We need a portable drill for steel fabricators and erectors that clamps itself to the work by magnet. They cut 12 to 36 mm holes in beams and plate up to 45 mm thick, and one operator often has dozens to do. So it must be able to feed itself, through 20 mm plate in under a minute, yet let him start or take over by hand at any moment. Reckon with 1,500 N of feed thrust and 15 N·m at the cutter. By hand that thrust should take no more than 200 N on one handle.

The cutters are the usual hollow ones with a 19.05 mm two-flat shank, flats at 90 degrees. They stand about 60 mm out of the holder and use pilot pins with heads up to 10 mm. Keep the rim of a 36 mm cutter under 45 m/min when cutting. It should carry half a litre of cutting oil, deliver it inside the cutter only while cutting, and push the slug out. The magnet should pull at least 7,500 N on clean 25 mm plate and sit fully on a 90 mm flange. Allow for a 25 mm safety strap. The drill must not restart by itself after a power cut, nor run without a good grip. It runs from 230 V, under 1,200 W in all, indoors among chips and oil.

Packed, without the mains cord, it has to fit a case of 340 x 250 x 350 mm high, and one person carries it, so 16 kg at most. We'll build 1,500 a year, as a mid-priced tool: sensible cost, but it has to last. We're an ordinary machine builder with turning, milling, gear cutting, grinding and an assembly shop. Around us are foundries, forges, die casters, moulders, sheet metal and spring shops, heat treaters, platers, extruders and board assemblers.

## Design

**What the cut does to the machine**

1. The cutter pushes back with 1,500 N, ahead of the base. The spindle stands 203 mm from the base's rear edge, so the tipping moment is 1,500 x 0.203 = 305 N·m. A pull of 7,500 N at the middle of a 160 mm base resists with 600 N·m, about twice as much.

2. A 36 mm cutter at 40 m/min turns at 40,000 / (π x 36) = 350 rpm. At 15 N·m that is 550 W at the spindle, so I take a 920 W universal motor. With two 30 W magnet coils and a 5 W feed supply the total is 985 W.

**Holding on to a 90 mm flange**

3. The base is mild steel, 160 x 80 x 38 mm. Two 52 mm poles stand in ring pockets 25 mm deep. The 13 mm of steel above them has the pole's own section where the flux turns outward (π x 52 x 13 = 2,120 mm²), so it does not choke the field. Poles and surrounding sole total about 8,700 mm². At 1.6 T that gives roughly 8,800 N, to be tested.

4. A reed contact in the base senses the flux. It is in series with the holding coil of a no-volt start switch, so lost grip or lost mains drops the drill motor out.

**Guiding a load that hangs in front**

5. The slide runs on two 16 mm hardened rods in four plain bushes. The alternative is a dovetail. For an 81 mm slide and 70 mm of stroke it needs about 150 mm of fitted way and an adjustable gib. Ground rod comes straight from stock.

6. Thrust and rack force lie 96 mm apart. The couple of 144 N·m puts 2,440 N on each end of the slide, over 59 mm between bush centres. Each rod takes half. Its end reaction is 72 / 0.151 = 477 N, and the bending 81 mm from a mount is 39 N·m. The pinion's side thrust of 546 N adds 10 at the top of the stroke: 49 N·m, or 121 MPa.

7. The rod mounts also stop the slide. The spindle nose runs from 80 to 10 mm above the plate, so a cutter 60 mm long starts 20 mm clear and can go 50 mm deep.

**Fitting a fast motor over a slow spindle**

8. The motor runs free at 21,400 rpm. One gear stage would need about 370 teeth against a 10-tooth pinion, a wheel near 300 mm across. Two stages, 71/10 and 52/10, give 36.9 : 1 and 580 rpm free.

9. The layshaft lies behind the spindle and the second stage folds back, so the motor axis ends 4.7 mm from the spindle axis. With the motor ahead of the spindle, a field 56 mm deep, a 47 mm bearing and the walls between them need about 60 mm between axes and the machine grows to about 345 mm long. Behind the spindle the motor meets the rods.

10. The slide has no earth wire, so the motor is double insulated. Its housing, baffle and cover are flame-retardant glass-filled nylon. The gearbox is cast aluminium.

**One feed shaft for hand and motor**

11. A leadscrew suits slow feed, but with a 2 mm pitch it takes 35 turns to wind back 70 mm. A 12-tooth, module 1.5 pinion on a rack does it in 1.24 turns, so both feeds use that pinion.

12. A 2 rpm gear motor drives a 60-tooth wheel on the feed shaft through a 16-tooth pinion and an idler. The feed is 2 x 16/60 x 56.5 = 30 mm/min. The motor's 8 N·m becomes 8 x 3.75 x 0.92 = 27.6 N·m at the shaft.

13. The two handles are also the clutch lever. Swung square, their inner ends shift a shaft 5 mm, and its sleeve pushes eight balls into pockets of the wheel. At 14 mm radius each ball carries about 250 N. Splayed, the wheel runs free. With 16 pockets the clutch lines up every 3.5 mm of feed. The handles' inner arms are 16 mm long, so they splay by only 18 degrees. With 11 mm it would be 27 degrees, which would draw the knobs in to 106 mm and take 207 N at full thrust. The hub is long, so that the knobs of the square handles pass the feed motor's housing at 25 mm, room for a finger. With a hub 19 mm shorter they would pass at 7 mm, and the feed could crush a finger there.

14. Disc springs drag on the feed shaft with about 450 N x 0.1 x (13 + 18) mm = 1.4 N·m. All 14.9 kg would pull only 1.3 N·m at the pinion, so the slide stays where it is left.

**Oil in, slug out**

15. Oil falls from a bottle into a chamber between two shaft seals and through a cross hole into the spindle. A sprung plunger shuts on a rubber seat. The pilot pin lifts it as the cutter enters, which opens the flow, and the same spring throws out the slug.

**Making 1,500 a year**

- Body and gearbox case: A356, sand cast with cores, then milled. This needs draft, core prints and stock on the milled faces.
- Base: milled from bar, so the pockets are round; coils are potted in.
- Spindle, shafts and gears: turned or milled, hobbed where toothed, hardened and ground on their seats.
- Motor housing, baffle, covers and cap: injection moulded, with 2 to 3 mm main walls and vents open to a rim, so the vents need no slides.
- Bottle: blow moulded HDPE with welded fittings.
- Guard, panel, bottle bracket and thin steel plates: laser cut, and bent where needed. The bearing plate is milled aluminium.
- Bought: motor set, gear motor, bearings, bushes, seals, switches, valve, glands, ball knobs and fasteners.

**Putting it together**

1. Pot the coils, fit the sensor and bolt on the body.
2. Fit bushes, feed shaft, clutch wheel and balls, hub, switching shaft and handles.
3. Load the spindle with spring, plunger and seat. Fit it into the warmed gearbox case and press on its gear.
4. Press in the layshaft against an anvil under the lower bearing's inner ring, so the balls take no press force. The anvil comes up a 10 mm hole in the case's web, which is then plugged.
5. Add bearing plate, rack and rods, and screw the rods to the body.
6. Add armature, baffle, housing with field, brushes and motor cover.
7. Fit feed motor, idler and gear cover, then controller, wiring and panel.
8. Add guard and bottle; test earth and insulation.

**Check against the brief**

- 12 to 36 mm cutters, 19.05 mm shank, 10 mm pin heads: met; socket 19.07 mm, valve seat bore 10.5 mm.
- 45 mm plate: met, 50 mm with a 60 mm cutter.
- 20 mm in under a minute: 40 s at the rated feed; to be tested under load.
- Start or take over by hand at any moment: provided, by splaying the handles; to be tested at full thrust.
- 1,500 N on automatic feed: 27.6 N·m against about 22 needed; to be tested, as the gear motor's side load is not yet confirmed.
- 200 N by hand: not shown; 196 N is only 2% under, with assumed friction and without the pinion's side thrust on the bushes. Settle both before release, or cut the rack pinion to 10 teeth, if a strength sum allows the 1.5 mm of wall that this leaves between its teeth and its bore. With friction of 0.1 the slide adds 490 N, so the pinion needs 1,990 x 9 mm = 18 N·m. Shaft friction and drag make it about 22. The centre of a splayed 32 mm ball knob is 24 + 93 x cos 18° = 112 mm out, and 22 / 0.112 = 196 N. At the middle of a long grip, 88 mm out, it would be 250 N. The handles can't be longer: square and pointing down, their ends pass the plate at 158 - 133 = 25 mm, room for a finger. With 6 mm more reach only 19 mm would be left.
- Rim speed under 45 m/min: 40 m/min at the expected 350 rpm; to be tested, also in light cuts, as it runs free at 66. Past 45 the controller must limit the speed.
- Magnet pull: to be tested. 90 mm flange: met, 80 mm wide.
- Half a litre: met, about 0.6. Oil only while cutting, and slug ejection: provided, to be tested.
- Strap: met, slot 26 x 3 mm. No restart, no running without grip: provided for the drill motor, to be tested; the controller's circuit, which must stop the feed motor too, isn't in the model yet.
- 230 V, under 1,200 W: met at the rated load, 985 W.
- Packed size: met, 303 x 244 x 317 mm with slide down and handles square; the flexible motor conduit loops to about 330 mm.
- 16 kg: met, 14.9 kg design mass with the mains cord; a kilogram more in the castings would still pass.
- Mid-price at 1,500 a year: processes suit it; not costed yet, to be done before release.
- Chips and oil: guarded, but only IP 20; entry at vents and switches to be tested.
- Lasting: no proof yet; the life of gears, bearings and brushes must be worked out.

Weak spots still open:
- The feed pinion loads its motor shaft sideways with about 850 N at full torque. The supplier must confirm that at 2 rpm.
- The armature's critical speed is estimated at only 1.2 times free speed; check the first motor.
- The ejector spring is highly stressed and wears out sooner if most holes are deep; I have to calculate its fatigue life before release.
- Under its key the spindle wall is 1.5 mm; its stress with notch and press fit needs a sum too.
- Oil flows by gravity, so it does not serve overhead work.

design.py (build123d, millimetres) builds the pieces and their assembly, and ends with product, the parts list, where each made piece names the folder of its shop programs. Its other words: bodies: what moves as one, the first standing still; joins: how the copies of a body hold; joints: a tree, each at 0 in the pose drawn; stops: copies that meet at the end of a range; loops: pins that close a linkage; couples: gears, screws, belts and cables; followers: pushed along until they touch; springs: their two ends; cables: drawn only; order: each copy with the way it comes from, and how far; show: about six seconds of the product at work; along: threaded on before the wire is fixed; yearly: how many are made in a year; spec: the ratings, loads, sizes and flows of such a product. Part 1 of 3:

FILE: design.py
"""Magnetic base drilling machine with automatic feed, drawn with its slide down and the feed engaged."""
from functools import cache
from math import acos, atan, cos, degrees, pi, radians, sin, tan

from build123d import *


UP = (Align.CENTER, Align.CENTER, Align.MIN)
DOWN = (Align.CENTER, Align.CENTER, Align.MAX)
TO_X, TO_FAR, TO_NEAR, FLIP = Rot(0, 90, 0), Rot(-90, 0, 0), Rot(90, 0, 0), Rot(180, 0, 0)  # turn z to +x, +y, -y, -z
TIGHT, SLIP, RUN = 0.009, 0.02, 0.05  # on a shaft's diameter
PIN_FIT = 0.03  # holes for hardened dowels are reamed so much under
SHEET, BEND_R = 1.52, 1.52
CAST_DRAFT, STOCK, THROUGH = 1.2, 1.5, 330  # the castings' sides lean by the draft
M3_HOLE, M4_HOLE, M6_HOLE, M6_COUNTERBORE = 3.4, 4.5, 6.6, 10.5

# Magnet base; x = 0 is its rear face
BASE_L, BASE_W, BASE_H, BASE_CHAMFER = 160, 80, 38, 1.5
POLES, POLE_D, POCKET_D, POCKET_H, POTTING_H = [(40, 0), (120, 0)], 52, 73, 25, 3  # the back has the pole's section
LEAD_HOLES, SENSOR_AT, LEAD_D, SENSOR_L = [(70, 0), (90, 0)], (80, 20), 6, 32
BASE_SCREWS, BASE_TAP = [(21, 0), (117.5, -14), (117.5, 14)], 14

# Slide
SPINDLE_X, STROKE = 203, 70
ROD_X, ROD_Y, ROD_D, ROD_Z, ROD_FLAT, ROD_SEAT = 136, 33, 16, (62, 247), 1.5, 3
LUG_Z, LUG_R, BUSH_D, BUSH_L = (76, 101, 131, 157), 12.5, 18, 20
ROD_SCREWS = [(y, z) for y in (-ROD_Y, ROD_Y) for z in (69, 237)]
MOUNT_X, MOUNT_Y = ROD_X - ROD_D / 2 + ROD_FLAT, (24, 40)
MOUNT_Z = [(61, LUG_Z[0]), (LUG_Z[3] + STROKE, 248)]  # their inner faces stop the slide
ROD_FLATS = (MOUNT_Z[0][1] + 0.2, MOUNT_Z[1][0] - 0.2)

# Feed train, inside the body and its cover
FEED_X, FEED_Z, FEED_RISE, SPOKE_ANGLE = 97.5, 158, 8, 60
RACK_M, RACK_PINION, FEED_M, WHEEL_N, IDLER_N, PINION_N, BACKLASH = 1.5, 12, 1.25, 60, 31, 16, 0.08
PROFILE_SHIFT, TIP_CUT = 0.4, 0.2  # in modules: pinions of 12 teeth or fewer are shifted, and their tips shortened
FEED_AT = (FEED_X, FEED_Z)
IDLER_AT, FEED_MOTOR_AT = [(FEED_X - a * cos(radians(FEED_RISE)), FEED_Z + a * sin(radians(FEED_RISE)))
                           for a in (FEED_M * (WHEEL_N + IDLER_N) / 2, FEED_M * (WHEEL_N + 2 * IDLER_N + PINION_N) / 2)]
FEED_TEETH, FEED_D, FEED_BUSH_D, FEED_BUSH_Y, FEED_ENDS = (-69, -58), 30, 34, (-43.5, 22.5), (-73, 70)
THRUST_Y, THRUST_SEAT_D, WHEEL_PLAY = -44, 42.5, 0.4  # the shaft's collar bears on a washer here; the wheel carries no thrust
BALL_Y, BALL_D, BALL_R, BALLS, BALL_POCKETS, SLEEVE_D, SLEEVE_Y, STEM_D, STEM_END_D = -61, 5, 14, 8, 16, 23, (-66, -50), 9, 7.5
HUB_Y, HUB_D, HUB_SEAT, HUB_BORE, HUB_SCREW_Y, DIMPLE = (46.3, 58, 93, 127), (40, 34, 60), 25, 20, 52, 1
PIVOT_R, PIVOT_Y, LEVER, SHIFT, TIP_D, SPOKE_D, SPOKE_L, SLOT_W, SLOT_Y = 24, 115.5, 16, 5, 7, 12, 79, 10, 106
PIVOT_D, DETENT_Y, DETENT_ANGLES, HUB_COVER_D, HUB_COVER_HOLES = 4, 99, (90, 270), 52, [(0, -14), (0, 14)]
DETENT_D, DETENT_L, DETENT_BALL_R, DETENT_STROKE, SHIM = 8, 18, 2.25, 1.5, (30, 42, 1)
PLATE_SIZE, PLATE_T, PLATE_Y, PLATE_HOLES, MOTOR_PCD, PIN_Y = (42, 56), 3.42, -51, (32, 44), 32, -73
RACK_X, RACK_BACK, RACK_W, RACK_Z, RACK_FOOT, RACK_FOOT_T = FEED_X + RACK_M * (RACK_PINION / 2 + PROFILE_SHIFT), 13.4, 14, (62, 168), 82.6, 7
RACK_SCREW_Z, RACK_PIN_Z, RACK_GAPS = 69, 118, range(-16, 2)

# Body: outlines are corners (x, z, radius)
JOINT_Y, PANEL_Y, BOX_Y, HUB_FACE, HANGER_Y, FLOOR_Z, BOX_WALL = -54, -43, 40, 43, -52 + SHEET, 47, 6
SLOPE, SLOPE_Z, GLAND_X, GLAND_Y, GLAND_SINK, RELIEF_L = 20, 214, (-4, 22), -37, 1.6, 82
BOX_SHAPE = [(-6, 47, 10), (3, 35), (136, 35), (136, 140), (-6, 140)]
PANEL_PAD = [(-5, 48, 8), (2, 39.5, 5), (102, 39.5, 8), (102, 140), (-5, 140)]
GEAR_SHAPE = [(-27, 130, 22), (97, 111.5, 60), (145, 111.5, 6), (145, 204, 45), (66, 212, 60), (-27, 212, 22)]
HANDLE_SHAPE = [(-17, 200), (-6, 200), (-11, 222, 20), (-10, 263, 12), (90, 288, 13), (92, 250, 15), (70, 232), (110, 232), (108, 264),
                (89, 301.5, 10), (-20, 278.5, 12), (-22, 232, 60)]
PANEL_SHAPE = [(3, 47, 6), (96, 47, 6), (96, 106.5, 6), (3, 123, 6)]
PANEL_SCREWS = [(8, 52), (91, 52), (91, 102), (8, 117)]
START_AT, START_CUT, ROCKER_AT, ROCKER_CUT = (30.5, 80.5), (28, 48), (69.5, 85), (22.2, 30.2)
STRAP_X, STRAP_H, CHANNEL_X, CHANNEL_W = (26, 52), 3, 103, 68
COVER_SCREWS, COVER_SEAT, HANGERS = [(-18, 171), (134, 121.5), (62, 203.5)], 7.3, [(108, 235), (108, 251)]
BOARD_AT, BOARD_SIZE, BOARD_GRID, EARTH_AT, STUD_AT = (49.5, 79.2), (72, 48), (64, 40), (28, 110), (69.5, 58)
BOARD_T, SPACER_L, INSULATOR_T, BOARD_SINK, EARTH_Y = 1.6, 4, 0.5, 6.72, 31
COVER_TAP, HANGER_TAP, ROD_TAP, RACK_TAP, GUARD_TAP, STOP_X = 10, 12, 19, 13, 12, 118.5
IDLER_PIN, FEED_MOTOR_HOLE, PANEL_PILOT, GLAND_SEAT, BOARD_HOLE = (10, 26.5), (43, 32), (2.8, 13), 27, 3.2
MAINS_PLUG, MAGNET_PLUG, FEED_PLUG = [(-30, 10), (-30, 2.08)], [(-10, -12.5), (-10, -20.42)], [(31.5, 10.5), (31.5, 13)]  # pins on the board
SUPPLY_PIN, HOLD_PIN, TRANSFORMER_PINS = (-9.5, 14.4), (-18, -3.3), [(11, -18), (22.8, -18)]

# Gear cover
SKIRT_H, DOME_H, COVER_WALL, LABEL_AT, LABEL_SIZE = 14, 29, 3, (68.5, 165), (106, 25)
DOME_CIRCLES = [((22, 166), 34), (FEED_AT, 43.5)]

# Gearbox and motor
FIRST_M, HELIX, ARMATURE_N, LAY_WHEEL_N, SECOND_M, LAY_N, GEAR_N = 0.8, 18, 10, 71, 1.25, 10, 52  # the helix thrusts the armature down
LAY_X = -SECOND_M * (LAY_N + GEAR_N) / 2
MOTOR_X = LAY_X + FIRST_M * (ARMATURE_N + LAY_WHEEL_N) / 2 / cos(radians(HELIX))
CASE_Z, FLANGE_Z, CASE_TOP, BAFFLE_Z, HOUSING_Z, STEP_Z, DECK_Z, MOTOR_TOP = 48, 149, LUG_Z[3], 161, 173, 203, 273, 308.5
LOW_BEARING_Z, TOP_BEARING_Z, SEAL_Z, PORT_Z, PORT_ANGLE, NECK_R = 49, 108.5, (86, 101), 97, 230, 25
WEEP_Z, WEEP_D, NOSE_R = 63.5, 3, 28  # what passes the lower seal drains above the bearing, on the far side
LAY_BEARING_Z, ARMATURE_BEARING_Z, CHAMBER_Z = (113, 149), (153, 292), 121
WEB_Z, WEB_W, ANVIL_D, CUP_PLUG = (75, 135), 16, 10, (10.1, 5, 0.75)  # a plugged way through the web for an anvil under the layshaft's bearing
GEAR_Z, LAY_PINION_Z, LAY_WHEEL_Z, SPINDLE_KEY_Z, LAY_KEY_Z = (120.5, 123, 135), 122, (138.5, 148), 127.75, 143.75
FLANGE_PLAN = [(-43, -43.5, 6), (32.5, -43.5, 7), (42, 0, 80), (32.5, 43.5, 7), (-43, 43.5, 6), (-44.5, 0)]
MOTOR_REAR = -43.2
MOTOR_PLAN = [(-29.7, -43.5, 4), (24.5, -43.5, 4), (24.5, -27, 3), (35, -12.5, 24), (35, 12.5, 24), (24.5, 27, 3), (24.5, 43.5, 4),
              (-29.7, 43.5, 4), (MOTOR_REAR, 6, 6), (MOTOR_REAR, -6, 6)]
MOTOR_SCREWS = [(x, y, z) for x, z in ((27, FLANGE_Z), (-38, LUG_Z[2])) for y in (-37.5, 37.5)]
DOWELS, DOWEL_D, DOWEL_GRIP, DOWEL_SEAT = MOTOR_SCREWS[::3], 7, 4.5, 5.5  # hollow, round two screws: they centre plate and housing on the case
CAP_SCREWS = [(x, y) for x in (-24.5, 19) for y in (-37.5, 37.5)]
MOTOR_HOLE, MOTOR_SEAT, MOTOR_BOSS_R, RACK_PIN_SEAT, LUG_STOP_Y = 5.3, 10, 5.5, (8, 19.5), 16
LAY_FLOAT, TOWER_SPRING = 0.2, (17.8, 21.6, 1.2)  # end play over the layshaft, wave washer over the armature
MOULD_DRAFT, MOTOR_WALL, CAP_DRAFT, CAP_FLANGE, VENT_W, VENT_PITCH = 0.6, 2.5, 2.5, 4, 5, 8
FIELD_D, FIELD_W, FIELD_Z, COMMUTATOR_D, HOLDER_SIZE, HOLDER_Y, CLAMP_X, CLAMP_Y = 72, 56, (195, 245), 26, (8, 22, 11), 25.5, 8.5, 23
FIELD_FIT, TOWER_FIT, GUSSET_Z, POCKET_WALL, POCKET_RIM = 0.08, 0.05, 261, 1.5, 5  # both fits stay tight in warm nylon
TOWER_Z, TOWER_RIB_T, TOWER_RIB_R = 289, 2, 34  # the bearing lies deep in its tower, 8 clear of commutator and brush holders
CORD_Z, CORD_Y, CORD_ANGLE, CORD_HOLE_D = 292, -17.7, 19.8, 16.5

# Spindle; the socket takes a 3/4 inch two-flat (Weldon) shank, and the valve seat passes pilot pins with heads of up to 10
NOSE_Z, NOSE_D, SPINDLE_D, SPINDLE_TOP, SOCKET_D = 10, 40, 25, 138, 19.05
GEAR_BORE, GEAR_PRESS, LAY_BORE, LAY_PRESS = 24, 0.04, 10, 0.02  # both wheels are pressed on and keyed
CUTTER_SCREW_Z, CLIP_Z, SEAT_SIZE, SEAT_SQUEEZE = NOSE_Z + 11.5, NOSE_Z + 24.6, (10.5, 19, 2), 0.3
SPRING_BORE, BORE_TOP, PLUNGER_H, PLUNGER_FLATS, PLUNGER_TRAVEL = 14, 134, 3.5, 12.5, 62
PLUNGER_Z = CLIP_Z + 1 + SHEET + SEAT_SIZE[2]
SEAT_Z = PLUNGER_Z - SEAT_SQUEEZE

# Chip guard: panels are corners (distance from the last bend, height, radius)
GUARD_X, GUARD_SCREWS, GUARD_BOSS_X, GUARD_SLOT, GUARD_SLOT_W, WASHER_T = 259.5, (71, 116), 245, (26, 190), 8.4, 1.6
GUARD_HALF, GUARD_NECK, TAB_W, GUARD_SLEEVE_D, GUARD_SLEEVE_BORE, GUARD_SPRING_SIZE = 25.7, 225, 32, 8, 5.2, (9, 11)
GUARD_SLEEVE_L, GUARD_SPRING_L = GUARD_X + WASHER_T - GUARD_BOSS_X, GUARD_X - SHEET - WASHER_T - GUARD_BOSS_X

# Coolant bottle
BOTTLE_Y, BOTTLE_W, BOTTLE_WALL, BOTTLE_R, BOTTLE_Z, SHELF_Z, FILLER_X = -78, 52, 2.5, 8, 172, 170, 130.5
BOTTLE_SHAPE = [(56, 213.5, 14), (131, 206, 42), (149, BOTTLE_Z, 10), (205, BOTTLE_Z, 11), (205, 288, 24), (160, 295, 100), (101, 295, 100), (56, 288, 24)]
BULGE_Z, STAND_OFF = 258, 4.5  # below its bulge the back stands clear of the hangers' heads and the guard
BULGE_SHAPE = [(56, BULGE_Z, 8.5), (205, BULGE_Z, 8.5), *BOTTLE_SHAPE[4:]]
FILLER_R, FILLER_TOP, FILLER_THREAD_Z, FILLER_PITCH, CAP_R, CAP_Z = 19, 314.5, 307, 4, 22.5, (300.5, 317)
VALVE_AT, VALVE_Z, VALVE_D, KEYHOLE_DROP = (164.5, -87), 159, 9.728, 8
BOTTLE_BOSSES, BOSS_HOLE, OUTLET_HOLE, O_RING_ROOM, BRACKET_LEG = [(135, 246), (156, 222)], 10, 13, 14.8, (148, 164)

# Bought parts: bore, outside, width
BEARINGS = {"6005": (25, 47, 12), "608": (8, 22, 7), "629": (9, 26, 8), "6001": (12, 28, 8), "6809": (45, 58, 7)}
SEATS = {name: (outside - 0.015, width) for name, (_, outside, width) in BEARINGS.items()}  # N7 in aluminium
PLUG_AT, PLUG_R, PLUG_L = (50, 61), 19.75, 62
RELIEFS, SEAL = {"608": 17, "629": 20, "6001": 22, "6809": 54}, (25, 37, 7)  # the reliefs clear the inner rings


# ---------------------------------------------------------------- shapes that many pieces share

def outline(corners, inset=0):
    """A face through corners (x, y) or (x, y, radius), counter-clockwise."""
    with BuildSketch() as face:
        Polygon(*[c[:2] for c in corners], align=None)
        for x, y, *radius in corners:
            if radius:
                fillet(face.vertices().sort_by_distance((x, y, 0))[0], radius[0])
        if inset:
            offset(amount=-inset)
    return face.sketch


def oblong(x0, x1, y0, y1, radius=None):
    return [(x, y, radius) if radius else (x, y) for x, y in ((x0, y0), (x1, y0), (x1, y1), (x0, y1))]


def disc(at, radius):
    return Pos(*at) * Sketch([Face(Wire.make_circle(radius))])


def block(x, y, z):
    """A box between the given pairs."""
    return Solid.make_box(abs(x[1] - x[0]), abs(y[1] - y[0]), abs(z[1] - z[0]), Plane((min(x), min(y), min(z))))


def prism(face, z0, z1, lean=0, edge=0):
    """The face carried from z0 to z1, narrowing by the draft angle lean, with its far edge rounded."""
    with BuildPart() as solid:
        with BuildSketch():
            add(face)
        extrude(amount=abs(z1 - z0))
        if lean:
            draft(solid.faces().sort_by(Axis.Z)[1:-1], Plane.XY, lean)
        if edge:
            fillet(solid.faces().sort_by(Axis.Z)[-1].edges(), edge)
    return Pos(0, 0, z0) * (solid.part if z1 > z0 else solid.part.mirror(Plane.XY))


def slab(face, near, far, edges=(0, 0), lean=CAST_DRAFT):
    """A face in x and z, carried from the parting plane y = 0 to both sides."""
    with BuildPart() as solid:
        for y, edge in zip((near, far), edges):
            if y:
                add(TO_NEAR * prism(face, 0, -y, lean, edge))
    return solid.part


def turned(corners):
    """A profile (radius, z) turned about z."""
    with BuildPart() as solid:
        with BuildSketch(Plane.XZ):
            add(outline(corners))
        revolve(axis=Axis.Z)
    return solid.part


def ring(bore, outside, length):
    return turned(oblong(bore / 2, outside / 2, 0, length))


def shaft(steps, z, edge=0.5):
    """The profile of a shaft that starts at z and runs through steps (diameter, up to z), with chamfered ends."""
    corners = []
    for d, end in steps:
        corners += [(d / 2, z), (d / 2, end)]
        z = end
    (r0, z0), (r1, z1) = corners[0], corners[-1]
    return [(r0 - edge, z0), (r0, z0 + edge), *corners[1:-1], (r1, z1 - edge), (r1 - edge, z1)]


def solid_of(profile):
    return turned([(0, profile[0][1]), *profile, (0, profile[-1][1])])


def bores(places, d, depth):
    """Holes that run from each place along its -z."""
    return [place * Solid.make_cylinder(d / 2, depth, Plane.XY.offset(-depth)) for place in places]


def near(points, y):
    return [Pos(x, y, z) * TO_NEAR for x, z in points]


def far(points, y):
    return [Pos(x, y, z) * TO_FAR for x, z in points]


def level(points, z):
    return [Pos(p[0], p[1], z) for p in points]


def grid(size, at=(0, 0)):
    return [(at[0] + i * size[0] / 2, at[1] + j * size[1] / 2) for i in (-1, 1) for j in (-1, 1)]


def polar(radius, count, start=0):
    return [(radius * cos(radians(start + 360 * k / count)), radius * sin(radians(start + 360 * k / count))) for k in range(count)]


def radial(radius, z, angles):
    return [Rot(0, 0, a) * Pos(radius, 0, z) * TO_X for a in angles]


def tip_d(module, count, shift=0, helix=0):
    return module * (count / cos(radians(helix)) + 2 + 2 * shift - 2 * TIP_CUT * (shift > 0))


def teeth(module, count, z0, z1, shift=0, helix=0):
    """An involute gear of 20 degrees, with a tooth on +x; a helix, right-handed above 0, has it there at the layshaft wheel's underside."""
    angle, pitch = atan(tan(radians(20)) / cos(radians(helix))), module * count / 2 / cos(radians(helix))
    base, root, tip = pitch * cos(angle), pitch + module * (shift - 1.25), tip_d(module, count, shift, helix) / 2
    half = (pi * pitch / count + 2 * shift * module * tan(angle) - BACKLASH) / (2 * pitch) + tan(angle) - angle
    radii = [max(base, root) + (tip - max(base, root)) * k / 4 for k in range(5)]
    flank = [(r, half - tan(acos(base / r)) + acos(base / r)) for r in radii]
    step, edges = 2 * pi / count, []
    for k in range(count):
        def at(r, a):
            return Vector(r * cos(k * step + a), r * sin(k * step + a))
        foot = flank[0][1]
        for side in (-1, 1):
            edges.append(Edge.make_spline([at(r, side * a) for r, a in flank]))
            if root < base:
                edges.append(Edge.make_line(at(root, side * foot), at(base, side * foot)))
        edges.append(Edge.make_three_point_arc(at(tip, -flank[-1][1]), at(tip, 0), at(tip, flank[-1][1])))
        edges.append(Edge.make_three_point_arc(at(root, foot), at(root, step / 2), at(root, step - foot)))
    twist, face = degrees(tan(radians(helix)) / pitch), Face(Wire(edges))
    if not helix:
        return Pos(0, 0, z0) * Solid.extrude(face, (0, 0, z1 - z0))
    wheel = Solid.extrude_linear_with_rotation(face, (0, 0, 0), (0, 0, z1 - z0), twist * (z1 - z0))
    return Pos(0, 0, z0) * Rot(0, 0, twist * (z0 - LAY_WHEEL_Z[0])) * wheel


def edges_where(builder, test):
    return [edge for edge in builder.edges() if all(test(edge @ t) for t in (0, 0.5, 1))]


def keyseat(width, length, floor, z):
    return Pos(floor, 0, z) * TO_X * make_key(width, length, 2 * width)


def bent(panels):
    """Sheet folded along y. Each panel: (outline, its length, the bend's two ends, the bend's angle)."""
    with BuildPart() as sheet:
        at = Location()
        for face, length, (y0, y1), angle in panels:
            with BuildSketch(Plane(at)):
                add(face)
            extrude(amount=SHEET, dir=Plane(at).z_dir)
            if angle:
                rise = BEND_R + SHEET if angle > 0 else -BEND_R
                pivot = at * Pos(length, 0, rise)
                with BuildSketch(Plane(at * Pos(length, (y0 + y1) / 2, SHEET / 2) * TO_X)):
                    Rectangle(SHEET, y1 - y0)
                revolve(axis=Axis(pivot.position, Plane(at).y_dir * -angle), revolution_arc=abs(angle))
                at = pivot * Rot(0, -angle, 0) * Pos(0, 0, -rise)
    return sheet.part


def pierced(corners, holes=(), slots=(), windows=()):
    """A blank with holes (x, y, d), upright slots (x, y0, y1, width) and windows (at, size)."""
    with BuildSketch() as blank:
        add(outline(corners) if isinstance(corners, list) else corners)
        for x, y, d in holes:
            with Locations((x, y)):
                Circle(d / 2, mode=Mode.SUBTRACT)
        for x, y0, y1, width in slots:
            with Locations((x, (y0 + y1) / 2)):
                SlotOverall(y1 - y0, width, rotation=90, mode=Mode.SUBTRACT)
        for at, size in windows:
            with Locations(at):
                Rectangle(*size, mode=Mode.SUBTRACT)
    return blank.sketch


def centred(size, radius, at=(0, 0)):
    return oblong(at[0] - size[0] / 2, at[0] + size[0] / 2, at[1] - size[1] / 2, at[1] + size[1] / 2, radius)


def hexagon(flats, z0, z1):
    return prism(outline(polar(flats / 2 / cos(pi / 6), 6, 30)), z0, z1)


def coil_of(section, pitch, turns):
    """A section (radius, z) wound about z, a quarter turn at a time."""
    path = Wire([Edge.make_helix(pitch, pitch / 4, section[0][0])])
    quarter = Solid.sweep((Plane.XZ * outline(section)).face(), path, is_frenet=True)
    return [Pos(0, 0, k * pitch / 4) * Rot(0, 0, 90 * k) * quarter for k in range(round(4 * turns))]


# ---------------------------------------------------------------- base and body

def make_base():
    with BuildPart() as base:
        Box(BASE_L, BASE_W, BASE_H, align=(Align.MIN, Align.CENTER, Align.MIN))
        chamfer(base.edges().filter_by(Axis.Z), BASE_CHAMFER)
        with Locations(*POLES):
            add(ring(POLE_D, POCKET_D, POCKET_H), mode=Mode.SUBTRACT)
        add(bores(level(LEAD_HOLES, BASE_H), LEAD_D, BASE_H - POCKET_H), mode=Mode.SUBTRACT)
        add(bores(level([SENSOR_AT], BASE_H), LEAD_D, SENSOR_L), mode=Mode.SUBTRACT)
        add(bores(level(BASE_SCREWS, BASE_H), 6, BASE_TAP), mode=Mode.SUBTRACT)
    return base.part


def slope(x, below=0):
    """A point of the body's sloping top."""
    return x, SLOPE_Z + x * tan(radians(SLOPE)) - below


GLANDS = [Pos(x, GLAND_Y, slope(x)[1]) * Rot(0, -SLOPE, 0) * Pos(0, 0, -GLAND_SINK) for x in GLAND_X]
GLAND_THREADS = [(18.6, 1.411), (16, 1.5)]  # PG11 and M16

@cache
def body_outside():
    """The casting's outer form, with stock on the sole and on the faces that are milled."""
    with BuildPart() as body:
        add(slab(outline(BOX_SHAPE), -BOX_Y, BOX_Y, (5, 5)))
        add(slab(outline(PANEL_PAD), PANEL_Y, 0, (2.5, 0)))
        add(slab(outline(GEAR_SHAPE), JOINT_Y - STOCK, 42, (0, 8)))
        add(slab(outline([(-17, 180), (136, 180), (136, 267), (103, 267, 9), (*slope(93), 12), (*slope(-17), 9)]), -47, 42, (6, 6)))
        add(slab(outline([(-17, 190), (48, 190), (*slope(38), 6), (*slope(-17), 9)]), -53, 0, (3, 0)))  # under the glands
        add(slab(outline(HANDLE_SHAPE), -12, 12, (4.5, 4.5)))
        add(slab(disc(FEED_MOTOR_AT, 32), 0, 75, (0, 6), 2.5))  # round the feed motor
        add(slab(disc(FEED_AT, 21.9), 0, HUB_FACE + STOCK))
        add(slab(outline(oblong(100, 115, 222, 258, 5)), HANGER_Y - STOCK, 0))  # under the bottle's bracket
        fillet(edges_where(body, lambda p: p.Z > 110 and abs(p.Y - PANEL_Y) < 0.01), 2.5)
        fillet(edges_where(body, lambda p: 38 < p.Y < 43 and 28 < (Vector(p.X, p.Z) - FEED_MOTOR_AT).length < 31), 3)
    return body.part


@cache
def body_room():
    """The core for the wiring box and the feed motor, with its prints."""
    with BuildSketch() as window:
        add(outline(PANEL_SHAPE, 3))
        with Locations(*PANEL_SCREWS):
            Circle(5, mode=Mode.SUBTRACT)
        fillet(window.vertices(), 1.5)
    back = CHANNEL_X - BOX_WALL
    with BuildPart() as room:
        add(slab(outline(oblong(0.5, back, FLOOR_Z, 150, 4)), BOX_WALL + PANEL_Y, BOX_Y - BOX_WALL, (3, 3), 0))
        add(slab(outline([(-20, 136, 15), (back, 118, 4), (*slope(back, 11), 4), (*slope(-20, 9), 15)]), -42, 36, (3, 3), 0))
        add(slab(outline([(-12, 194, 3), (34, 202, 3), (*slope(32, 9.5), 3), (*slope(-12, 9.5), 3)]), -47.5, 0, (2, 0), 0))
        add(slab(disc(FEED_AT, 22), -60, 60, lean=0), mode=Mode.SUBTRACT)
        add(Pos(0, BOX_Y, 0) * slab(disc(EARTH_AT, 6), EARTH_Y - BOX_Y, 0, lean=5), mode=Mode.SUBTRACT)
        add(Pos(0, JOINT_Y, 0) * slab(disc(IDLER_AT, 10), 0, FEED_MOTOR_HOLE[1] - 1, lean=2), mode=Mode.SUBTRACT)
        add(slab(disc(FEED_MOTOR_AT, 26), 0, 69, (0, 3)))
        add(slab(disc(FEED_MOTOR_AT, FEED_MOTOR_HOLE[0] / 2 - 1), -80, 0))
        add(Pos(0, -30, 0) * slab(window.sketch, -45, 0))
    return room.part


@cache
def body_front():
    """The core for the rack's channel and the feed shaft's bore; it leaves the rod mounts and the foot."""
    with BuildPart() as front:
        add(slab(outline(oblong(CHANNEL_X, 140, FLOOR_Z, 260, 3)), -CHANNEL_W / 2, CHANNEL_W / 2, (2.5, 2.5), 0))
        for y in (-26, 26):
            add(Pos(0, y, 0) * slab(disc(FEED_AT, 22), -14, 14, lean=0), mode=Mode.SUBTRACT)
        add(slab(outline(oblong(117, 175, 25, 277)), -47.5, 47))
        for side in (-1, 1):
            for z0, z1 in ((MOUNT_Z[0][0], MOUNT_Z[0][1] + STOCK), (MOUNT_Z[1][0] - STOCK, MOUNT_Z[1][1])):
                add(block((CHANNEL_X - 1, MOUNT_X + STOCK), [side * y for y in MOUNT_Y], (z0, z1)), mode=Mode.SUBTRACT)
        add(prism(outline([(110, -30), (117, -30), (125, -20, 4), (125, 20, 4), (117, 30), (110, 30)]), 36.5, FLOOR_Z), mode=Mode.SUBTRACT)
        add(slab(disc(FEED_AT, FEED_D / 2 + 0.7), -70, 62, lean=0.2))
    return front.part


PLATE_SCREWS, BOARD_SCREWS = grid(PLATE_HOLES, FEED_MOTOR_AT), grid(BOARD_GRID, BOARD_AT)
PLATE_POCKET, LEAD_WINDOW = centred([s + 1 for s in PLATE_SIZE], 5, FEED_MOTOR_AT), oblong(65, 94, -6, 25, 5)


def make_body():
    with BuildPart() as body:
        add(body_outside())
        add([body_room(), body_front()], mode=Mode.SUBTRACT)
        split(bisect_by=Plane.XY.offset(BASE_H), keep=Keep.TOP)
        split(bisect_by=Plane.XZ.offset(-JOINT_Y), keep=Keep.BOTTOM)
        cuts = [block(STRAP_X, (-60, 60), (BASE_H, BASE_H + STRAP_H)), prism(outline(LEAD_WINDOW), BASE_H, FLOOR_Z + 1)]
        cuts += [block((95, 120), (HANGER_Y, JOINT_Y), (217, 263)), block((70, 125), (HUB_FACE, 50), (130, 186))]
        cuts += [block((MOUNT_X, 135), (-42, 42), z) for z in ((55, 80), (222, 252))]
        cuts += [block((STOP_X, 135), (-42, 42), z) for z in ((MOUNT_Z[0][1], 84), (219, MOUNT_Z[1][0]))]
        cuts += [Pos(0, PLATE_Y, 0) * slab(outline(PLATE_POCKET), -5, 0, lean=0)]
        for place, d, depth in (
                (level(BASE_SCREWS, FLOOR_Z), M6_HOLE, FLOOR_Z - BASE_H),
                (near([FEED_AT], JOINT_Y), *SEATS["6809"]),
                (near([FEED_AT], JOINT_Y), RELIEFS["6809"], 8),
                (near([FEED_AT], JOINT_Y), THRUST_SEAT_D, THRUST_Y - JOINT_Y),
                (near([FEED_AT], JOINT_Y), FEED_BUSH_D, HUB_FACE - JOINT_Y),
                (near([IDLER_AT], JOINT_Y), IDLER_PIN[0] - PIN_FIT, IDLER_PIN[1]),
                (near([FEED_MOTOR_AT], JOINT_Y), *FEED_MOTOR_HOLE),
                (near(PLATE_SCREWS, PLATE_Y), 4, 11),
                (near(COVER_SCREWS, JOINT_Y), 5, COVER_TAP),
                (near(HANGERS, HANGER_Y), 4, HANGER_TAP),
                (near(PANEL_SCREWS, PANEL_Y), *PANEL_PILOT),
                (far([EARTH_AT], BOX_Y), 4, BOX_Y - EARTH_Y),
                ([Pos(MOUNT_X, y, z) * TO_X for y, z in ROD_SCREWS], 6, ROD_TAP),
                ([gland * Pos(0, 0, 8) for gland in GLANDS], GLAND_SEAT, 8),
                *[([gland], d, 12) for gland, (d, _) in zip(GLANDS, GLAND_THREADS)]):
            cuts += bores(place, d, depth)
        for cut in cuts:
            add(cut, mode=Mode.SUBTRACT)
        with Locations(*far(BOARD_SCREWS, BOX_Y)):
            CounterSinkHole(M3_HOLE / 2, BOARD_SINK / 2, BOX_WALL + 1, 90)
    return body.part


def cover_form(wall=0):
    """The gear cover's outside, or with a wall its inside; z runs out from the joint."""
    with BuildSketch() as egg:
        (a, ra), (b, rb) = [(Vector(*at), r - wall) for at, r in DOME_CIRCLES]
        sides = [(b - a).normalized().rotate(Axis.Z, s * degrees(acos((ra - rb) / (b - a).length))) for s in (1, -1)]
        with BuildLine():
            ThreePointArc(a + sides[0] * ra, a - (b - a).normalized() * ra, a + sides[1] * ra)
            Line(a + sides[1] * ra, b + sides[1] * rb)
            ThreePointArc(b + sides[1] * rb, b + (b - a).normalized() * rb, b + sides[0] * rb)
            Line(b + sides[0] * rb, a + sides[0] * ra)
        make_face()
    with BuildPart() as form:
        add(prism(outline(oblong(-50, 170, 90, 230)), 0, SKIRT_H - wall))
        add(prism(egg.sketch, 0, DOME_H - wall, 1.5, 10.5 - wall))
        fillet(form.faces().filter_by(Plane.XY).sort_by(Axis.Z)[1].inner_wires()[0].edges(), 4 + wall / 3)
        add(prism(outline(GEAR_SHAPE, 1.1 + wall), 0, DOME_H, 1.5), mode=Mode.INTERSECT)
        if not wall:
            rim = outline(GEAR_SHAPE, 1.1).wire()
            fillet(edges_where(form, lambda p: p.Z > 1 and rim.distance_to((p.X, p.Y, 0)) < 0.8), 3)
    return form.part


@cache
def cover_room():
    with BuildPart() as room:
        add(cover_form(COVER_WALL))
        for at in COVER_SCREWS:
            add(prism(disc(at, 7.3), DOME_H, 0, 1), mode=Mode.SUBTRACT)
        add(prism(disc(IDLER_AT, 7.4), DOME_H, JOINT_Y - FEED_TEETH[0] + 0.4, 1), mode=Mode.SUBTRACT)  # keeps the idler and its pin in place
        add(prism(disc(IDLER_AT, 4.5), 1, DOME_H - COVER_WALL, 0.6))
    return room.part


def cover_hole(at):
    return prism(disc(at, 2.85), COVER_SEAT, 0, 1)


def make_gear_cover():
    with BuildPart() as cover:
        add(cover_form())
        add(cover_room(), mode=Mode.SUBTRACT)
        for at in COVER_SCREWS:
            add(prism(disc(at, 4.9), DOME_H, COVER_SEAT, 1), mode=Mode.SUBTRACT)
            add(cover_hole(at), mode=Mode.SUBTRACT)
        with BuildSketch(Plane.XY.offset(DOME_H)), Locations(LABEL_AT):
            SlotOverall(*LABEL_SIZE)
        extrude(amount=-0.6, mode=Mode.SUBTRACT)
    return cover.part


def panel_blank():
    return pierced(PANEL_SHAPE, [(*at, 3.8) for at in PANEL_SCREWS], windows=[(START_AT, START_CUT), (ROCKER_AT, ROCKER_CUT)])


def make_panel():
    return prism(panel_blank(), 0, SHEET)


def board_blank():
    return pierced(centred(BOARD_SIZE, 2), [(*at, BOARD_HOLE) for at in grid(BOARD_GRID)])


def make_controller():
    return prism(board_blank(), 0, BOARD_T)


def make_insulator():
    return prism(board_blank(), 0, INSULATOR_T)


def make_guide_rod():
    with BuildPart() as rod:
        add(solid_of(shaft([(ROD_D, ROD_Z[1])], ROD_Z[0])))
        for z in zip(ROD_Z, ROD_FLATS):
            add(block((-ROD_D, MOUNT_X - ROD_X), (-ROD_D, ROD_D), z), mode=Mode.SUBTRACT)
        with Locations(*[Pos(ROD_D / 2, 0, z) * TO_X for _, z in ROD_SCREWS[:2]]):
            CounterBoreHole(M6_HOLE / 2, M6_COUNTERBORE / 2, ROD_D / 2 - ROD_SEAT)
    return rod.part


# ---------------------------------------------------------------- feed train; z runs along the feed shaft, away from the viewer

COLLAR, NECK_D, NECK_L, PINION_W, SHOULDER_Y = (39, JOINT_Y + BEARINGS["6809"][2], THRUST_Y - SHIM[2]), 15, 26, 8, HUB_FACE + 0.7
FEED_SHAFT = shaft([(FEED_D - RUN, COLLAR[1]), COLLAR[::2], (FEED_D - RUN, -NECK_L), (NECK_D, -PINION_W),
                    (tip_d(RACK_M, RACK_PINION, PROFILE_SHIFT), PINION_W), (NECK_D, NECK_L), (FEED_D - RUN, SHOULDER_Y), (HUB_SEAT - SLIP, FEED_ENDS[1])], FEED_ENDS[0])
FEED_CLIP = (28.6, FEED_TEETH[0] - WHEEL_PLAY - 1.6, FEED_TEETH[0] - WHEEL_PLAY)  # groove for DIN 471 30 x 1.5
SLEEVE_ROOM, STEM_BORE, HUB_SCREW_ANGLES, BALL_ANGLES = SLEEVE_Y[1] + 1, 9.5, (0, 120, 240), range(0, 360, 360 // BALLS)
BALL_HOLE, DIMPLE_D, DRILL_POINT = 5.1, 8.2, tan(radians(31))


def make_feed_shaft():
    with BuildPart() as piece:
        add(solid_of(FEED_SHAFT))
        add(block((-20, 20), (-20, 20), (-PINION_W, PINION_W)), mode=Mode.SUBTRACT)
        add(teeth(RACK_M, RACK_PINION, -PINION_W, PINION_W, PROFILE_SHIFT))
        add(Pos(0, 0, FEED_CLIP[1]) * ring(FEED_CLIP[0], 40, FEED_CLIP[2] - FEED_CLIP[1]), mode=Mode.SUBTRACT)
        Hole(STEM_BORE / 2, THROUGH)
        add(prism(disc((0, 0), SLEEVE_D / 2), FEED_ENDS[0], SLEEVE_ROOM), mode=Mode.SUBTRACT)
        add(bores(radial(FEED_D / 2, BALL_Y, BALL_ANGLES), BALL_HOLE, 5), mode=Mode.SUBTRACT)
        with Locations(*radial(HUB_SEAT / 2, HUB_SCREW_Y, HUB_SCREW_ANGLES)):  # dimples for the hub's screws
            add(turned([(0, -DIMPLE - DIMPLE_D / 2 * DRILL_POINT), (DIMPLE_D / 2, -DIMPLE), (DIMPLE_D / 2, 0), (0, 0)]), mode=Mode.SUBTRACT)
    return piece.part


WHEEL_HUB, BALL_POCKET_D = [(48, JOINT_Y), (BEARINGS["6809"][0] + TIGHT, COLLAR[1] - WHEEL_PLAY)], 5.2


def make_clutch_wheel():
    with BuildPart() as wheel:
        add(teeth(FEED_M, WHEEL_N, *FEED_TEETH))
        add(solid_of(shaft(WHEEL_HUB, FEED_TEETH[1] - 1)))
        Hole(FEED_D / 2, THROUGH)
        add(bores(level(polar(BALL_R, BALL_POCKETS), BALL_Y + 3), BALL_POCKET_D, 12), mode=Mode.SUBTRACT)
    return wheel.part


# The land holds the balls out; one shift further on, the waist lets them in
LAND_R, WAIST_R = (SLEEVE_D - RUN) / 2, FEED_D / 2 - BALL_D - 0.2
SLEEVE = [(LAND_R - 0.5, SLEEVE_Y[0]), (LAND_R, SLEEVE_Y[0] + 0.5), (LAND_R, BALL_Y + 1), (WAIST_R, BALL_Y + 4), (WAIST_R, BALL_Y + 6.5),
          (LAND_R, BALL_Y + 8.5), (LAND_R, SLEEVE_Y[1] - 0.5), (LAND_R - 0.5, SLEEVE_Y[1])]


def make_clutch_sleeve():
    with BuildPart() as sleeve:
        add(solid_of(SLEEVE))
        Hole(STEM_END_D / 2, THROUGH)
    return sleeve.part


HEAD_R, NOTCH, STEM_TAP = (HUB_BORE - RUN) / 2, 2, 12
STEM = shaft([(STEM_END_D - RUN, SLEEVE_Y[1]), (STEM_D, FEED_ENDS[1] + SHIFT), (2 * HEAD_R, HUB_Y[3])], SLEEVE_Y[0] + 0.5)
STEM[-2:-2] = [p for z in (DETENT_Y, DETENT_Y + SHIFT) for p in ((HEAD_R, z - NOTCH), (HEAD_R - NOTCH, z, 0.8), (HEAD_R, z + NOTCH))]
STEM_GROOVE = (8, PIVOT_Y - TIP_D / 2 - 0.05, PIVOT_Y + TIP_D / 2 + 0.05)


def make_switching_shaft():
    with BuildPart() as stem:
        add(solid_of(STEM))
        add(Pos(0, 0, STEM_GROOVE[1]) * ring(STEM_GROOVE[0], 30, STEM_GROOVE[2] - STEM_GROOVE[1]), mode=Mode.SUBTRACT)
        add(bores([Pos(0, 0, STEM[0][1]) * FLIP], 5, STEM_TAP), mode=Mode.SUBTRACT)
    return stem.part


HUB, HUB_TAP, HUB_SEAT_END = shaft(list(zip(HUB_D, HUB_Y[1:])), HUB_Y[0], 1), 11, FEED_ENDS[1] + 0.5
PIVOTS = [Rot(0, 0, a) * Pos(PIVOT_R, 0, PIVOT_Y) for a in (0, 180)]


def make_hub():
    with BuildPart() as hub:
        add(solid_of(HUB))
        Hole(HUB_BORE / 2, THROUGH)
        add(prism(disc((0, 0), HUB_SEAT / 2), HUB_Y[0], HUB_SEAT_END), mode=Mode.SUBTRACT)
        add(block((-40, 40), (-SLOT_W / 2, SLOT_W / 2), (SLOT_Y, HUB_Y[3])), mode=Mode.SUBTRACT)
        add(bores([p * TO_FAR * Pos(0, 0, 25) for p in PIVOTS], PIVOT_D, 50), mode=Mode.SUBTRACT)
        add(bores(radial(HUB_D[0] / 2, HUB_SCREW_Y, HUB_SCREW_ANGLES), 8, 10), mode=Mode.SUBTRACT)
        add(bores(radial(HUB_D[2] / 2, DETENT_Y, DETENT_ANGLES), DETENT_D, 22), mode=Mode.SUBTRACT)
        add(bores(level(HUB_COVER_HOLES, HUB_Y[3]), 4, HUB_TAP), mode=Mode.SUBTRACT)
    return hub.part


def hub_cover_blank():
    return pierced(disc((0, 0), HUB_COVER_D / 2), [(*at, M4_HOLE) for at in HUB_COVER_HOLES])


def make_hub_cover():
    return prism(hub_cover_blank(), 0, PLATE_T)


SPOKE_HEEL, SPOKE_FLATS, SPOKE_THREAD, SPOKE_HOLE, SPOKE_HALF = -4.5, 11, 13, PIVOT_D + 0.1, (SLOT_W - 0.15) / 2
SPOKE_NECK = [(2.7, 2.2 - LEVER), (4.5, SPOKE_HEEL)]  # a cone from the ball to the heel
SPOKE_RELIEF = (6.3, SPOKE_L, SPOKE_L + 3.15)
SPOKE = shaft([(SPOKE_D, SPOKE_L), SPOKE_RELIEF[::2], (8, SPOKE_L + SPOKE_THREAD)], SPOKE_HEEL, 1)


def make_spoke():
    with BuildPart() as spoke:
        add(solid_of(SPOKE))
        with Locations((0, 0, -LEVER)):
            Sphere(TIP_D / 2)
        add(solid_of(SPOKE_NECK))
        for side in (-1, 1):
            add(block((-10, 10), (side * SPOKE_HALF, side * 10), (SPOKE_HEEL, SPOKE_FLATS)), mode=Mode.SUBTRACT)
        with Locations(TO_FAR):
            Hole(SPOKE_HOLE / 2, THROUGH)
    return spoke.part


IDLER_HUB, PINION_HUB, PINION_BORE, PINION_PIN, PINION_Y = (14.5, JOINT_Y - 0.2), 15, 8, 3, (PIN_Y - 4, FEED_TEETH[1] + 0.5)


def make_idler():
    with BuildPart() as idler:
        add(teeth(FEED_M, IDLER_N, *FEED_TEETH))
        add(solid_of(shaft([IDLER_HUB], FEED_TEETH[1] - 1)))
        Hole((IDLER_PIN[0] + RUN) / 2, THROUGH)
    return idler.part


def make_feed_pinion():
    with BuildPart() as pinion:
        add(teeth(FEED_M, PINION_N, FEED_TEETH[0], PINION_Y[1]))
        add(solid_of(shaft([(PINION_HUB, FEED_TEETH[0] + 1)], PINION_Y[0])))
        Hole(PINION_BORE / 2, THROUGH)
        with Locations(Pos(0, 0, PIN_Y) * TO_X):
            Hole(PINION_PIN / 2, THROUGH)
    return pinion.part


FEED_MOTOR_SCREWS = level(polar(MOTOR_PCD / 2, 4, 45), PLATE_T)


def motor_plate_blank():
    return pierced(centred(PLATE_SIZE, 5), [(0, 0, 25.2), *[(*at, M4_HOLE) for at in grid(PLATE_HOLES)]])


def make_motor_plate():
    with BuildPart() as plate:
        add(prism(motor_plate_blank(), 0, PLATE_T))
        add(bores(FEED_MOTOR_SCREWS, M4_HOLE, PLATE_T), mode=Mode.SUBTRACT)
    return plate.part


RACK_GAP_Z, RACK_PIN_HOLE = [FEED_Z + k * pi * RACK_M for k in RACK_GAPS], (RACK_PIN_SEAT[0] + 0.1, 6.5)

def make_rack():
    """x = 0 is the pitch line; the teeth point to -x."""
    wide, narrow = [(pi * RACK_M / 2 + BACKLASH) / 2 + h * RACK_M * tan(radians(20)) for h in (1, -1.25)]
    with BuildPart() as rack:
        add(block((-RACK_M, RACK_BACK), (-RACK_W / 2, RACK_W / 2), RACK_Z))
        add(block((-RACK_M, RACK_BACK - RACK_FOOT_T), (-RACK_W, RACK_W), (RACK_Z[0], RACK_FOOT)), mode=Mode.SUBTRACT)
        with BuildSketch(Plane.XZ), Locations(*[(0, z) for z in RACK_GAP_Z]):
            Polygon((-RACK_M, -wide), (1.25 * RACK_M, -narrow), (1.25 * RACK_M, narrow), (-RACK_M, wide), align=None)
        extrude(amount=RACK_W, both=True, mode=Mode.SUBTRACT)
        add(bores([Pos(RACK_BACK, 0, RACK_SCREW_Z) * TO_X], M6_HOLE, RACK_BACK), mode=Mode.SUBTRACT)
        add(bores([Pos(RACK_BACK, 0, RACK_PIN_Z) * TO_X], *RACK_PIN_HOLE), mode=Mode.SUBTRACT)
    return rack.part


# ---------------------------------------------------------------- gearbox

LUG_X, RACK_FACE, BOSS_FACE = ROD_X - SPINDLE_X, RACK_X + RACK_BACK - SPINDLE_X, GUARD_BOSS_X - SPINDLE_X
LUGS, PORT = [(LUG_X, -ROD_Y), (LUG_X, ROD_Y)], radial(NECK_R, PORT_Z, [PORT_ANGLE])[0]
WEEP = radial(NOSE_R, WEEP_Z, [90])
ANVIL_WAY, ANVIL_L = [Pos(LAY_X, 0, LAY_BEARING_Z[0] - 1)], LAY_BEARING_Z[0] - WEB_Z[0]


def deck(plan, z0, z1):
    """A plan between two levels that lean by the draft from y = 0."""
    return prism(outline(plan), z0 - 1, z1 + 1) & slab(outline(oblong(-120, 80, z0, z1)), -60, 60)


@cache
def case_outside():
    """The casting's outer form, with stock on the faces that are milled."""
    back, front, side = LUG_X - LUG_R, LUG_X + LUG_R, ROD_Y + LUG_R
    lug = [(front + 1.7, 0), (front, side, 12), (back, side, 12), (back - 1.7, 0), (back, -side, 12), (front, -side, 12)]
    top = [(-30, 0), (-31.5, 43.5, 5), (LUG_X + 12, 43.5, 20), (LUG_X + 4, side, 20), *lug[2:5], (LUG_X + 4, -side, 20), (LUG_X + 12, -43.5, 20), (-31.5, -43.5, 5)]
    with BuildPart() as case:
        add(turned([(0, CASE_Z - 3.2), (NOSE_R, CASE_Z - 1.7), (NOSE_R, 79, 2), (NECK_R, 82, 2), (NECK_R, 103, 2), (40, 108, 6), (40, FLANGE_Z + 3), (0, FLANGE_Z + 3)]))
        add(Pos(LAY_X, 0) * turned([(0, 106), (19, 108, 6), (20, 124, 4), (36.5, 129, 4), (36.5, FLANGE_Z + 3), (0, FLANGE_Z + 3)]))
        add(deck(FLANGE_PLAN, FLANGE_Z - 1.2, CASE_TOP + 2.2))
        add(deck(top, LUG_Z[2] - 1.2, CASE_TOP + 2.2))
        add(deck(lug, LUG_Z[0] - 2.2, LUG_Z[1] + 0.7))
        add(slab(outline(oblong(LUG_X, -15, *WEB_Z)), -WEB_W / 2, WEB_W / 2, (2, 2)))  # web
        add(slab(outline(oblong(RACK_FACE - STOCK, LUG_X + 3, RACK_Z[0], CASE_TOP + 1, 2)), -9, 9))  # under the rack
        for z in GUARD_SCREWS:
            add(Pos(0, 0, z) * TO_X * prism(disc((0, 0), 6.5), 20, BOSS_FACE + STOCK))
        for at, y in (((2, 136), -40.4), ((1, 69), -28.4)):
            add(slab(disc(at, 7.5), y, 0, lean=2))  # round pads on the near side
    return case.part


@cache
def case_room():
    """The core for the gears and the spindle, with its prints."""
    with BuildPart() as room:
        add(turned([(0, 24), (16.5, 26), (16.5, CHAMBER_Z), (35.5, CHAMBER_Z, 2), (35.5, 178), (0, 182)]))
        add(Pos(LAY_X, 0) * turned([(0, CHAMBER_Z), (14, CHAMBER_Z, 1), (14, 135, 2), (32.3, 135, 2), (32.3, 176), (0, 180)]))
    return room.part


def make_gearbox_case():
    (big_d, big_w), (lay_d, _) = SEATS["6005"], SEATS["608"]
    sole, top = [Pos(0, 0, CASE_Z) * FLIP], [Pos(0, 0, CHAMBER_Z + 1)]
    with BuildPart() as case:
        add(case_outside())
        add(case_room(), mode=Mode.SUBTRACT)
        add(block((RACK_FACE, BOSS_FACE), (-60, 60), (CASE_Z, CASE_TOP)), mode=Mode.INTERSECT)
        for side in (-1, 1):
            add(block((LUG_X - 20, LUG_X + 20), (side * LUG_STOP_Y, side * 60), (CASE_Z, LUG_Z[0])), mode=Mode.SUBTRACT)  # the lower stop
        for place, d, depth in (
                (sole, big_d, LOW_BEARING_Z + big_w - CASE_Z),
                (sole, SEAL[1], SEAL_Z[0] + SEAL[2] - CASE_Z),
                (top, big_d, CHAMBER_Z + 1 - TOP_BEARING_Z),
                (top, SEAL[1], CHAMBER_Z + 1 - SEAL_Z[1]),
                ([Pos(LAY_X, 0, CHAMBER_Z + 1)], lay_d, CHAMBER_Z + 1 - LAY_BEARING_Z[0]),
                ([Pos(LAY_X, 0, LAY_BEARING_Z[0])], RELIEFS["608"], 1),
                (ANVIL_WAY, ANVIL_D, ANVIL_L),
                (level(LUGS, CASE_TOP), BUSH_D, CASE_TOP - CASE_Z),
                (level(MOTOR_SCREWS, CASE_TOP), MOTOR_HOLE, CASE_TOP - LUG_Z[2]),
                ([Pos(*at) for at in MOTOR_SCREWS], MOTOR_SEAT, 10),
                (level(DOWELS, CASE_TOP), DOWEL_D, DOWEL_SEAT),
                (WEEP, WEEP_D, 11),
                ([Pos(BOSS_FACE, 0, z) * TO_X for z in GUARD_SCREWS], 5, GUARD_TAP),
                ([Pos(RACK_FACE, 0, RACK_SCREW_Z) * Rot(0, -90, 0)], 6, RACK_TAP),
                ([Pos(RACK_FACE, 0, RACK_PIN_Z) * Rot(0, -90, 0)], RACK_PIN_SEAT[0] - PIN_FIT, RACK_PIN_SEAT[1]),
                ([PORT], 5, 10)):
            add(bores(place, d, depth), mode=Mode.SUBTRACT)
    return case.part


PLATE_PLAN = [*FLANGE_PLAN[1:4], (-43.8, 43.5, 6), (-73.3, 14, 20), (-73.3, -14, 20), (-43.8, -43.5, 6)]


def bearing_boss_plan():
    with BuildSketch() as plan, Locations(((LAY_X + MOTOR_X) / 2, 0)):
        SlotCenterToCenter(MOTOR_X - LAY_X, 35)
    return plan.sketch


def make_bearing_plate():
    with BuildPart() as plate:
        add(prism(outline(PLATE_PLAN), CASE_TOP, BAFFLE_Z))
        add(prism(bearing_boss_plan(), LAY_BEARING_Z[1], CASE_TOP))
        for place, d, depth in (
                ([Pos(LAY_X, 0, CASE_TOP + LAY_FLOAT)], SEATS["629"][0], SEATS["629"][1] + LAY_FLOAT),
                ([Pos(LAY_X, 0, CASE_TOP + 1)], RELIEFS["629"], 1),
                ([Pos(MOTOR_X, 0, BAFFLE_Z)], *SEATS["6001"]),
                ([Pos(MOTOR_X, 0, BAFFLE_Z)], RELIEFS["6001"], 12),
                (level(MOTOR_SCREWS, BAFFLE_Z), MOTOR_HOLE, 4),
                (level(DOWELS, BAFFLE_Z), DOWEL_D, 4)):
            add(bores(place, d, depth), mode=Mode.SUBTRACT)
    return plate.part


DOWEL = shaft([(DOWEL_D + PIN_FIT, CASE_TOP), (DOWEL_D - SLIP, HOUSING_Z + DOWEL_GRIP)], CASE_TOP - DOWEL_GRIP, 0.4)
DOWEL[2] = (DOWEL[2][0], CASE_TOP - 0.5)  # a ramp joins press end and pilot


def make_motor_dowel():
    with BuildPart() as dowel:
        add(solid_of(DOWEL))
        Hole(MOTOR_HOLE / 2, THROUGH)
    return dowel.part


# The lower bearing slides over the seals' track; the gear's seat passes through the seals, and a cone leads their lips up
SPINDLE = shaft([(NOSE_D, CASE_Z - 5), (45, CASE_Z - 0.5), (31, LOW_BEARING_Z), (SPINDLE_D + TIGHT, LOW_BEARING_Z + BEARINGS["6005"][2]),
                 (SPINDLE_D - RUN, TOP_BEARING_Z), (SPINDLE_D + TIGHT, GEAR_Z[0] - 1.5), (GEAR_BORE + GEAR_PRESS, SPINDLE_TOP)], NOSE_Z, 0.8)
SPINDLE[-3] = (SPINDLE[-3][0], GEAR_Z[0])
SPINDLE_CLIP, SOCKET_CLIP = (22.9, GEAR_Z[2], GEAR_Z[2] + 1.3), (20, CLIP_Z, CLIP_Z + 1.1)  # grooves for DIN 471 24 and DIN 472 19
SPINDLE_KEY, LAY_KEY = (6, 14, GEAR_BORE / 2 - 3.5), (3, 10, LAY_BORE / 2 - 1.8)  # DIN 6885: width, length, the keyseat's floor
CUTTER_SCREW_ANGLES, COOLANT_D = (0, -90), 3


def make_spindle():
    with BuildPart() as spindle:
        add(solid_of(SPINDLE))
        add(Pos(0, 0, SPINDLE_CLIP[1]) * ring(SPINDLE_CLIP[0], 30, SPINDLE_CLIP[2] - SPINDLE_CLIP[1]), mode=Mode.SUBTRACT)
        for d, z0, z1 in ((SOCKET_D + SLIP, NOSE_Z, SEAT_Z), (SPRING_BORE, NOSE_Z, BORE_TOP), SOCKET_CLIP):
            add(prism(disc((0, 0), d / 2), z0, z1), mode=Mode.SUBTRACT)
        add(bores(radial(NOSE_D / 2, CUTTER_SCREW_Z, CUTTER_SCREW_ANGLES), 8, 13), mode=Mode.SUBTRACT)
        add(bores(radial(SPINDLE_D / 2 + 1, PORT_Z, [0]), COOLANT_D, 9), mode=Mode.SUBTRACT)  # coolant
        add(keyseat(*SPINDLE_KEY, SPINDLE_KEY_Z), mode=Mode.SUBTRACT)
    return spindle.part


GEAR_HUB, GEAR_KEYWAY, LAY_HUB, LAY_KEYWAY = 32, GEAR_BORE / 2 + 2.8, 14.4, LAY_BORE / 2 + 1.4


def make_spindle_gear():
    with BuildPart() as gear:
        add(teeth(SECOND_M, GEAR_N, *GEAR_Z[1:], -PROFILE_SHIFT))
        add(prism(disc((0, 0), GEAR_HUB / 2), *GEAR_Z[:2]))
        Hole(GEAR_BORE / 2, THROUGH)
        add(block((0, GEAR_KEYWAY), (-SPINDLE_KEY[0] / 2, SPINDLE_KEY[0] / 2), GEAR_Z[::2]), mode=Mode.SUBTRACT)
    return gear.part


LAYSHAFT = shaft([(8 + TIGHT, LAY_BEARING_Z[0] + 7), (10, LAY_PINION_Z), (tip_d(SECOND_M, LAY_N, PROFILE_SHIFT), LAY_WHEEL_Z[0]),
                  (LAY_BORE + LAY_PRESS, LAY_BEARING_Z[1]), (9 + TIGHT, CASE_TOP)], LAY_BEARING_Z[0])


def make_layshaft():
    with BuildPart() as piece:
        add(solid_of(LAYSHAFT))
        add(block((-10, 10), (-10, 10), (LAY_PINION_Z, LAY_WHEEL_Z[0])), mode=Mode.SUBTRACT)
        add(teeth(SECOND_M, LAY_N, LAY_PINION_Z, LAY_WHEEL_Z[0], PROFILE_SHIFT))
        add(keyseat(*LAY_KEY, LAY_KEY_Z), mode=Mode.SUBTRACT)
    return piece.part


def make_lay_wheel():
    with BuildPart() as wheel:
        add(teeth(FIRST_M, LAY_WHEEL_N, *LAY_WHEEL_Z, -PROFILE_SHIFT, -HELIX))
        add(prism(disc((0, 0), LAY_HUB / 2), LAY_WHEEL_Z[1], LAY_BEARING_Z[1]))
        Hole(LAY_BORE / 2, THROUGH)
        add(block((0, LAY_KEYWAY), (-LAY_KEY[0] / 2, LAY_KEY[0] / 2), (LAY_WHEEL_Z[0], LAY_BEARING_Z[1])), mode=Mode.SUBTRACT)
    return wheel.part
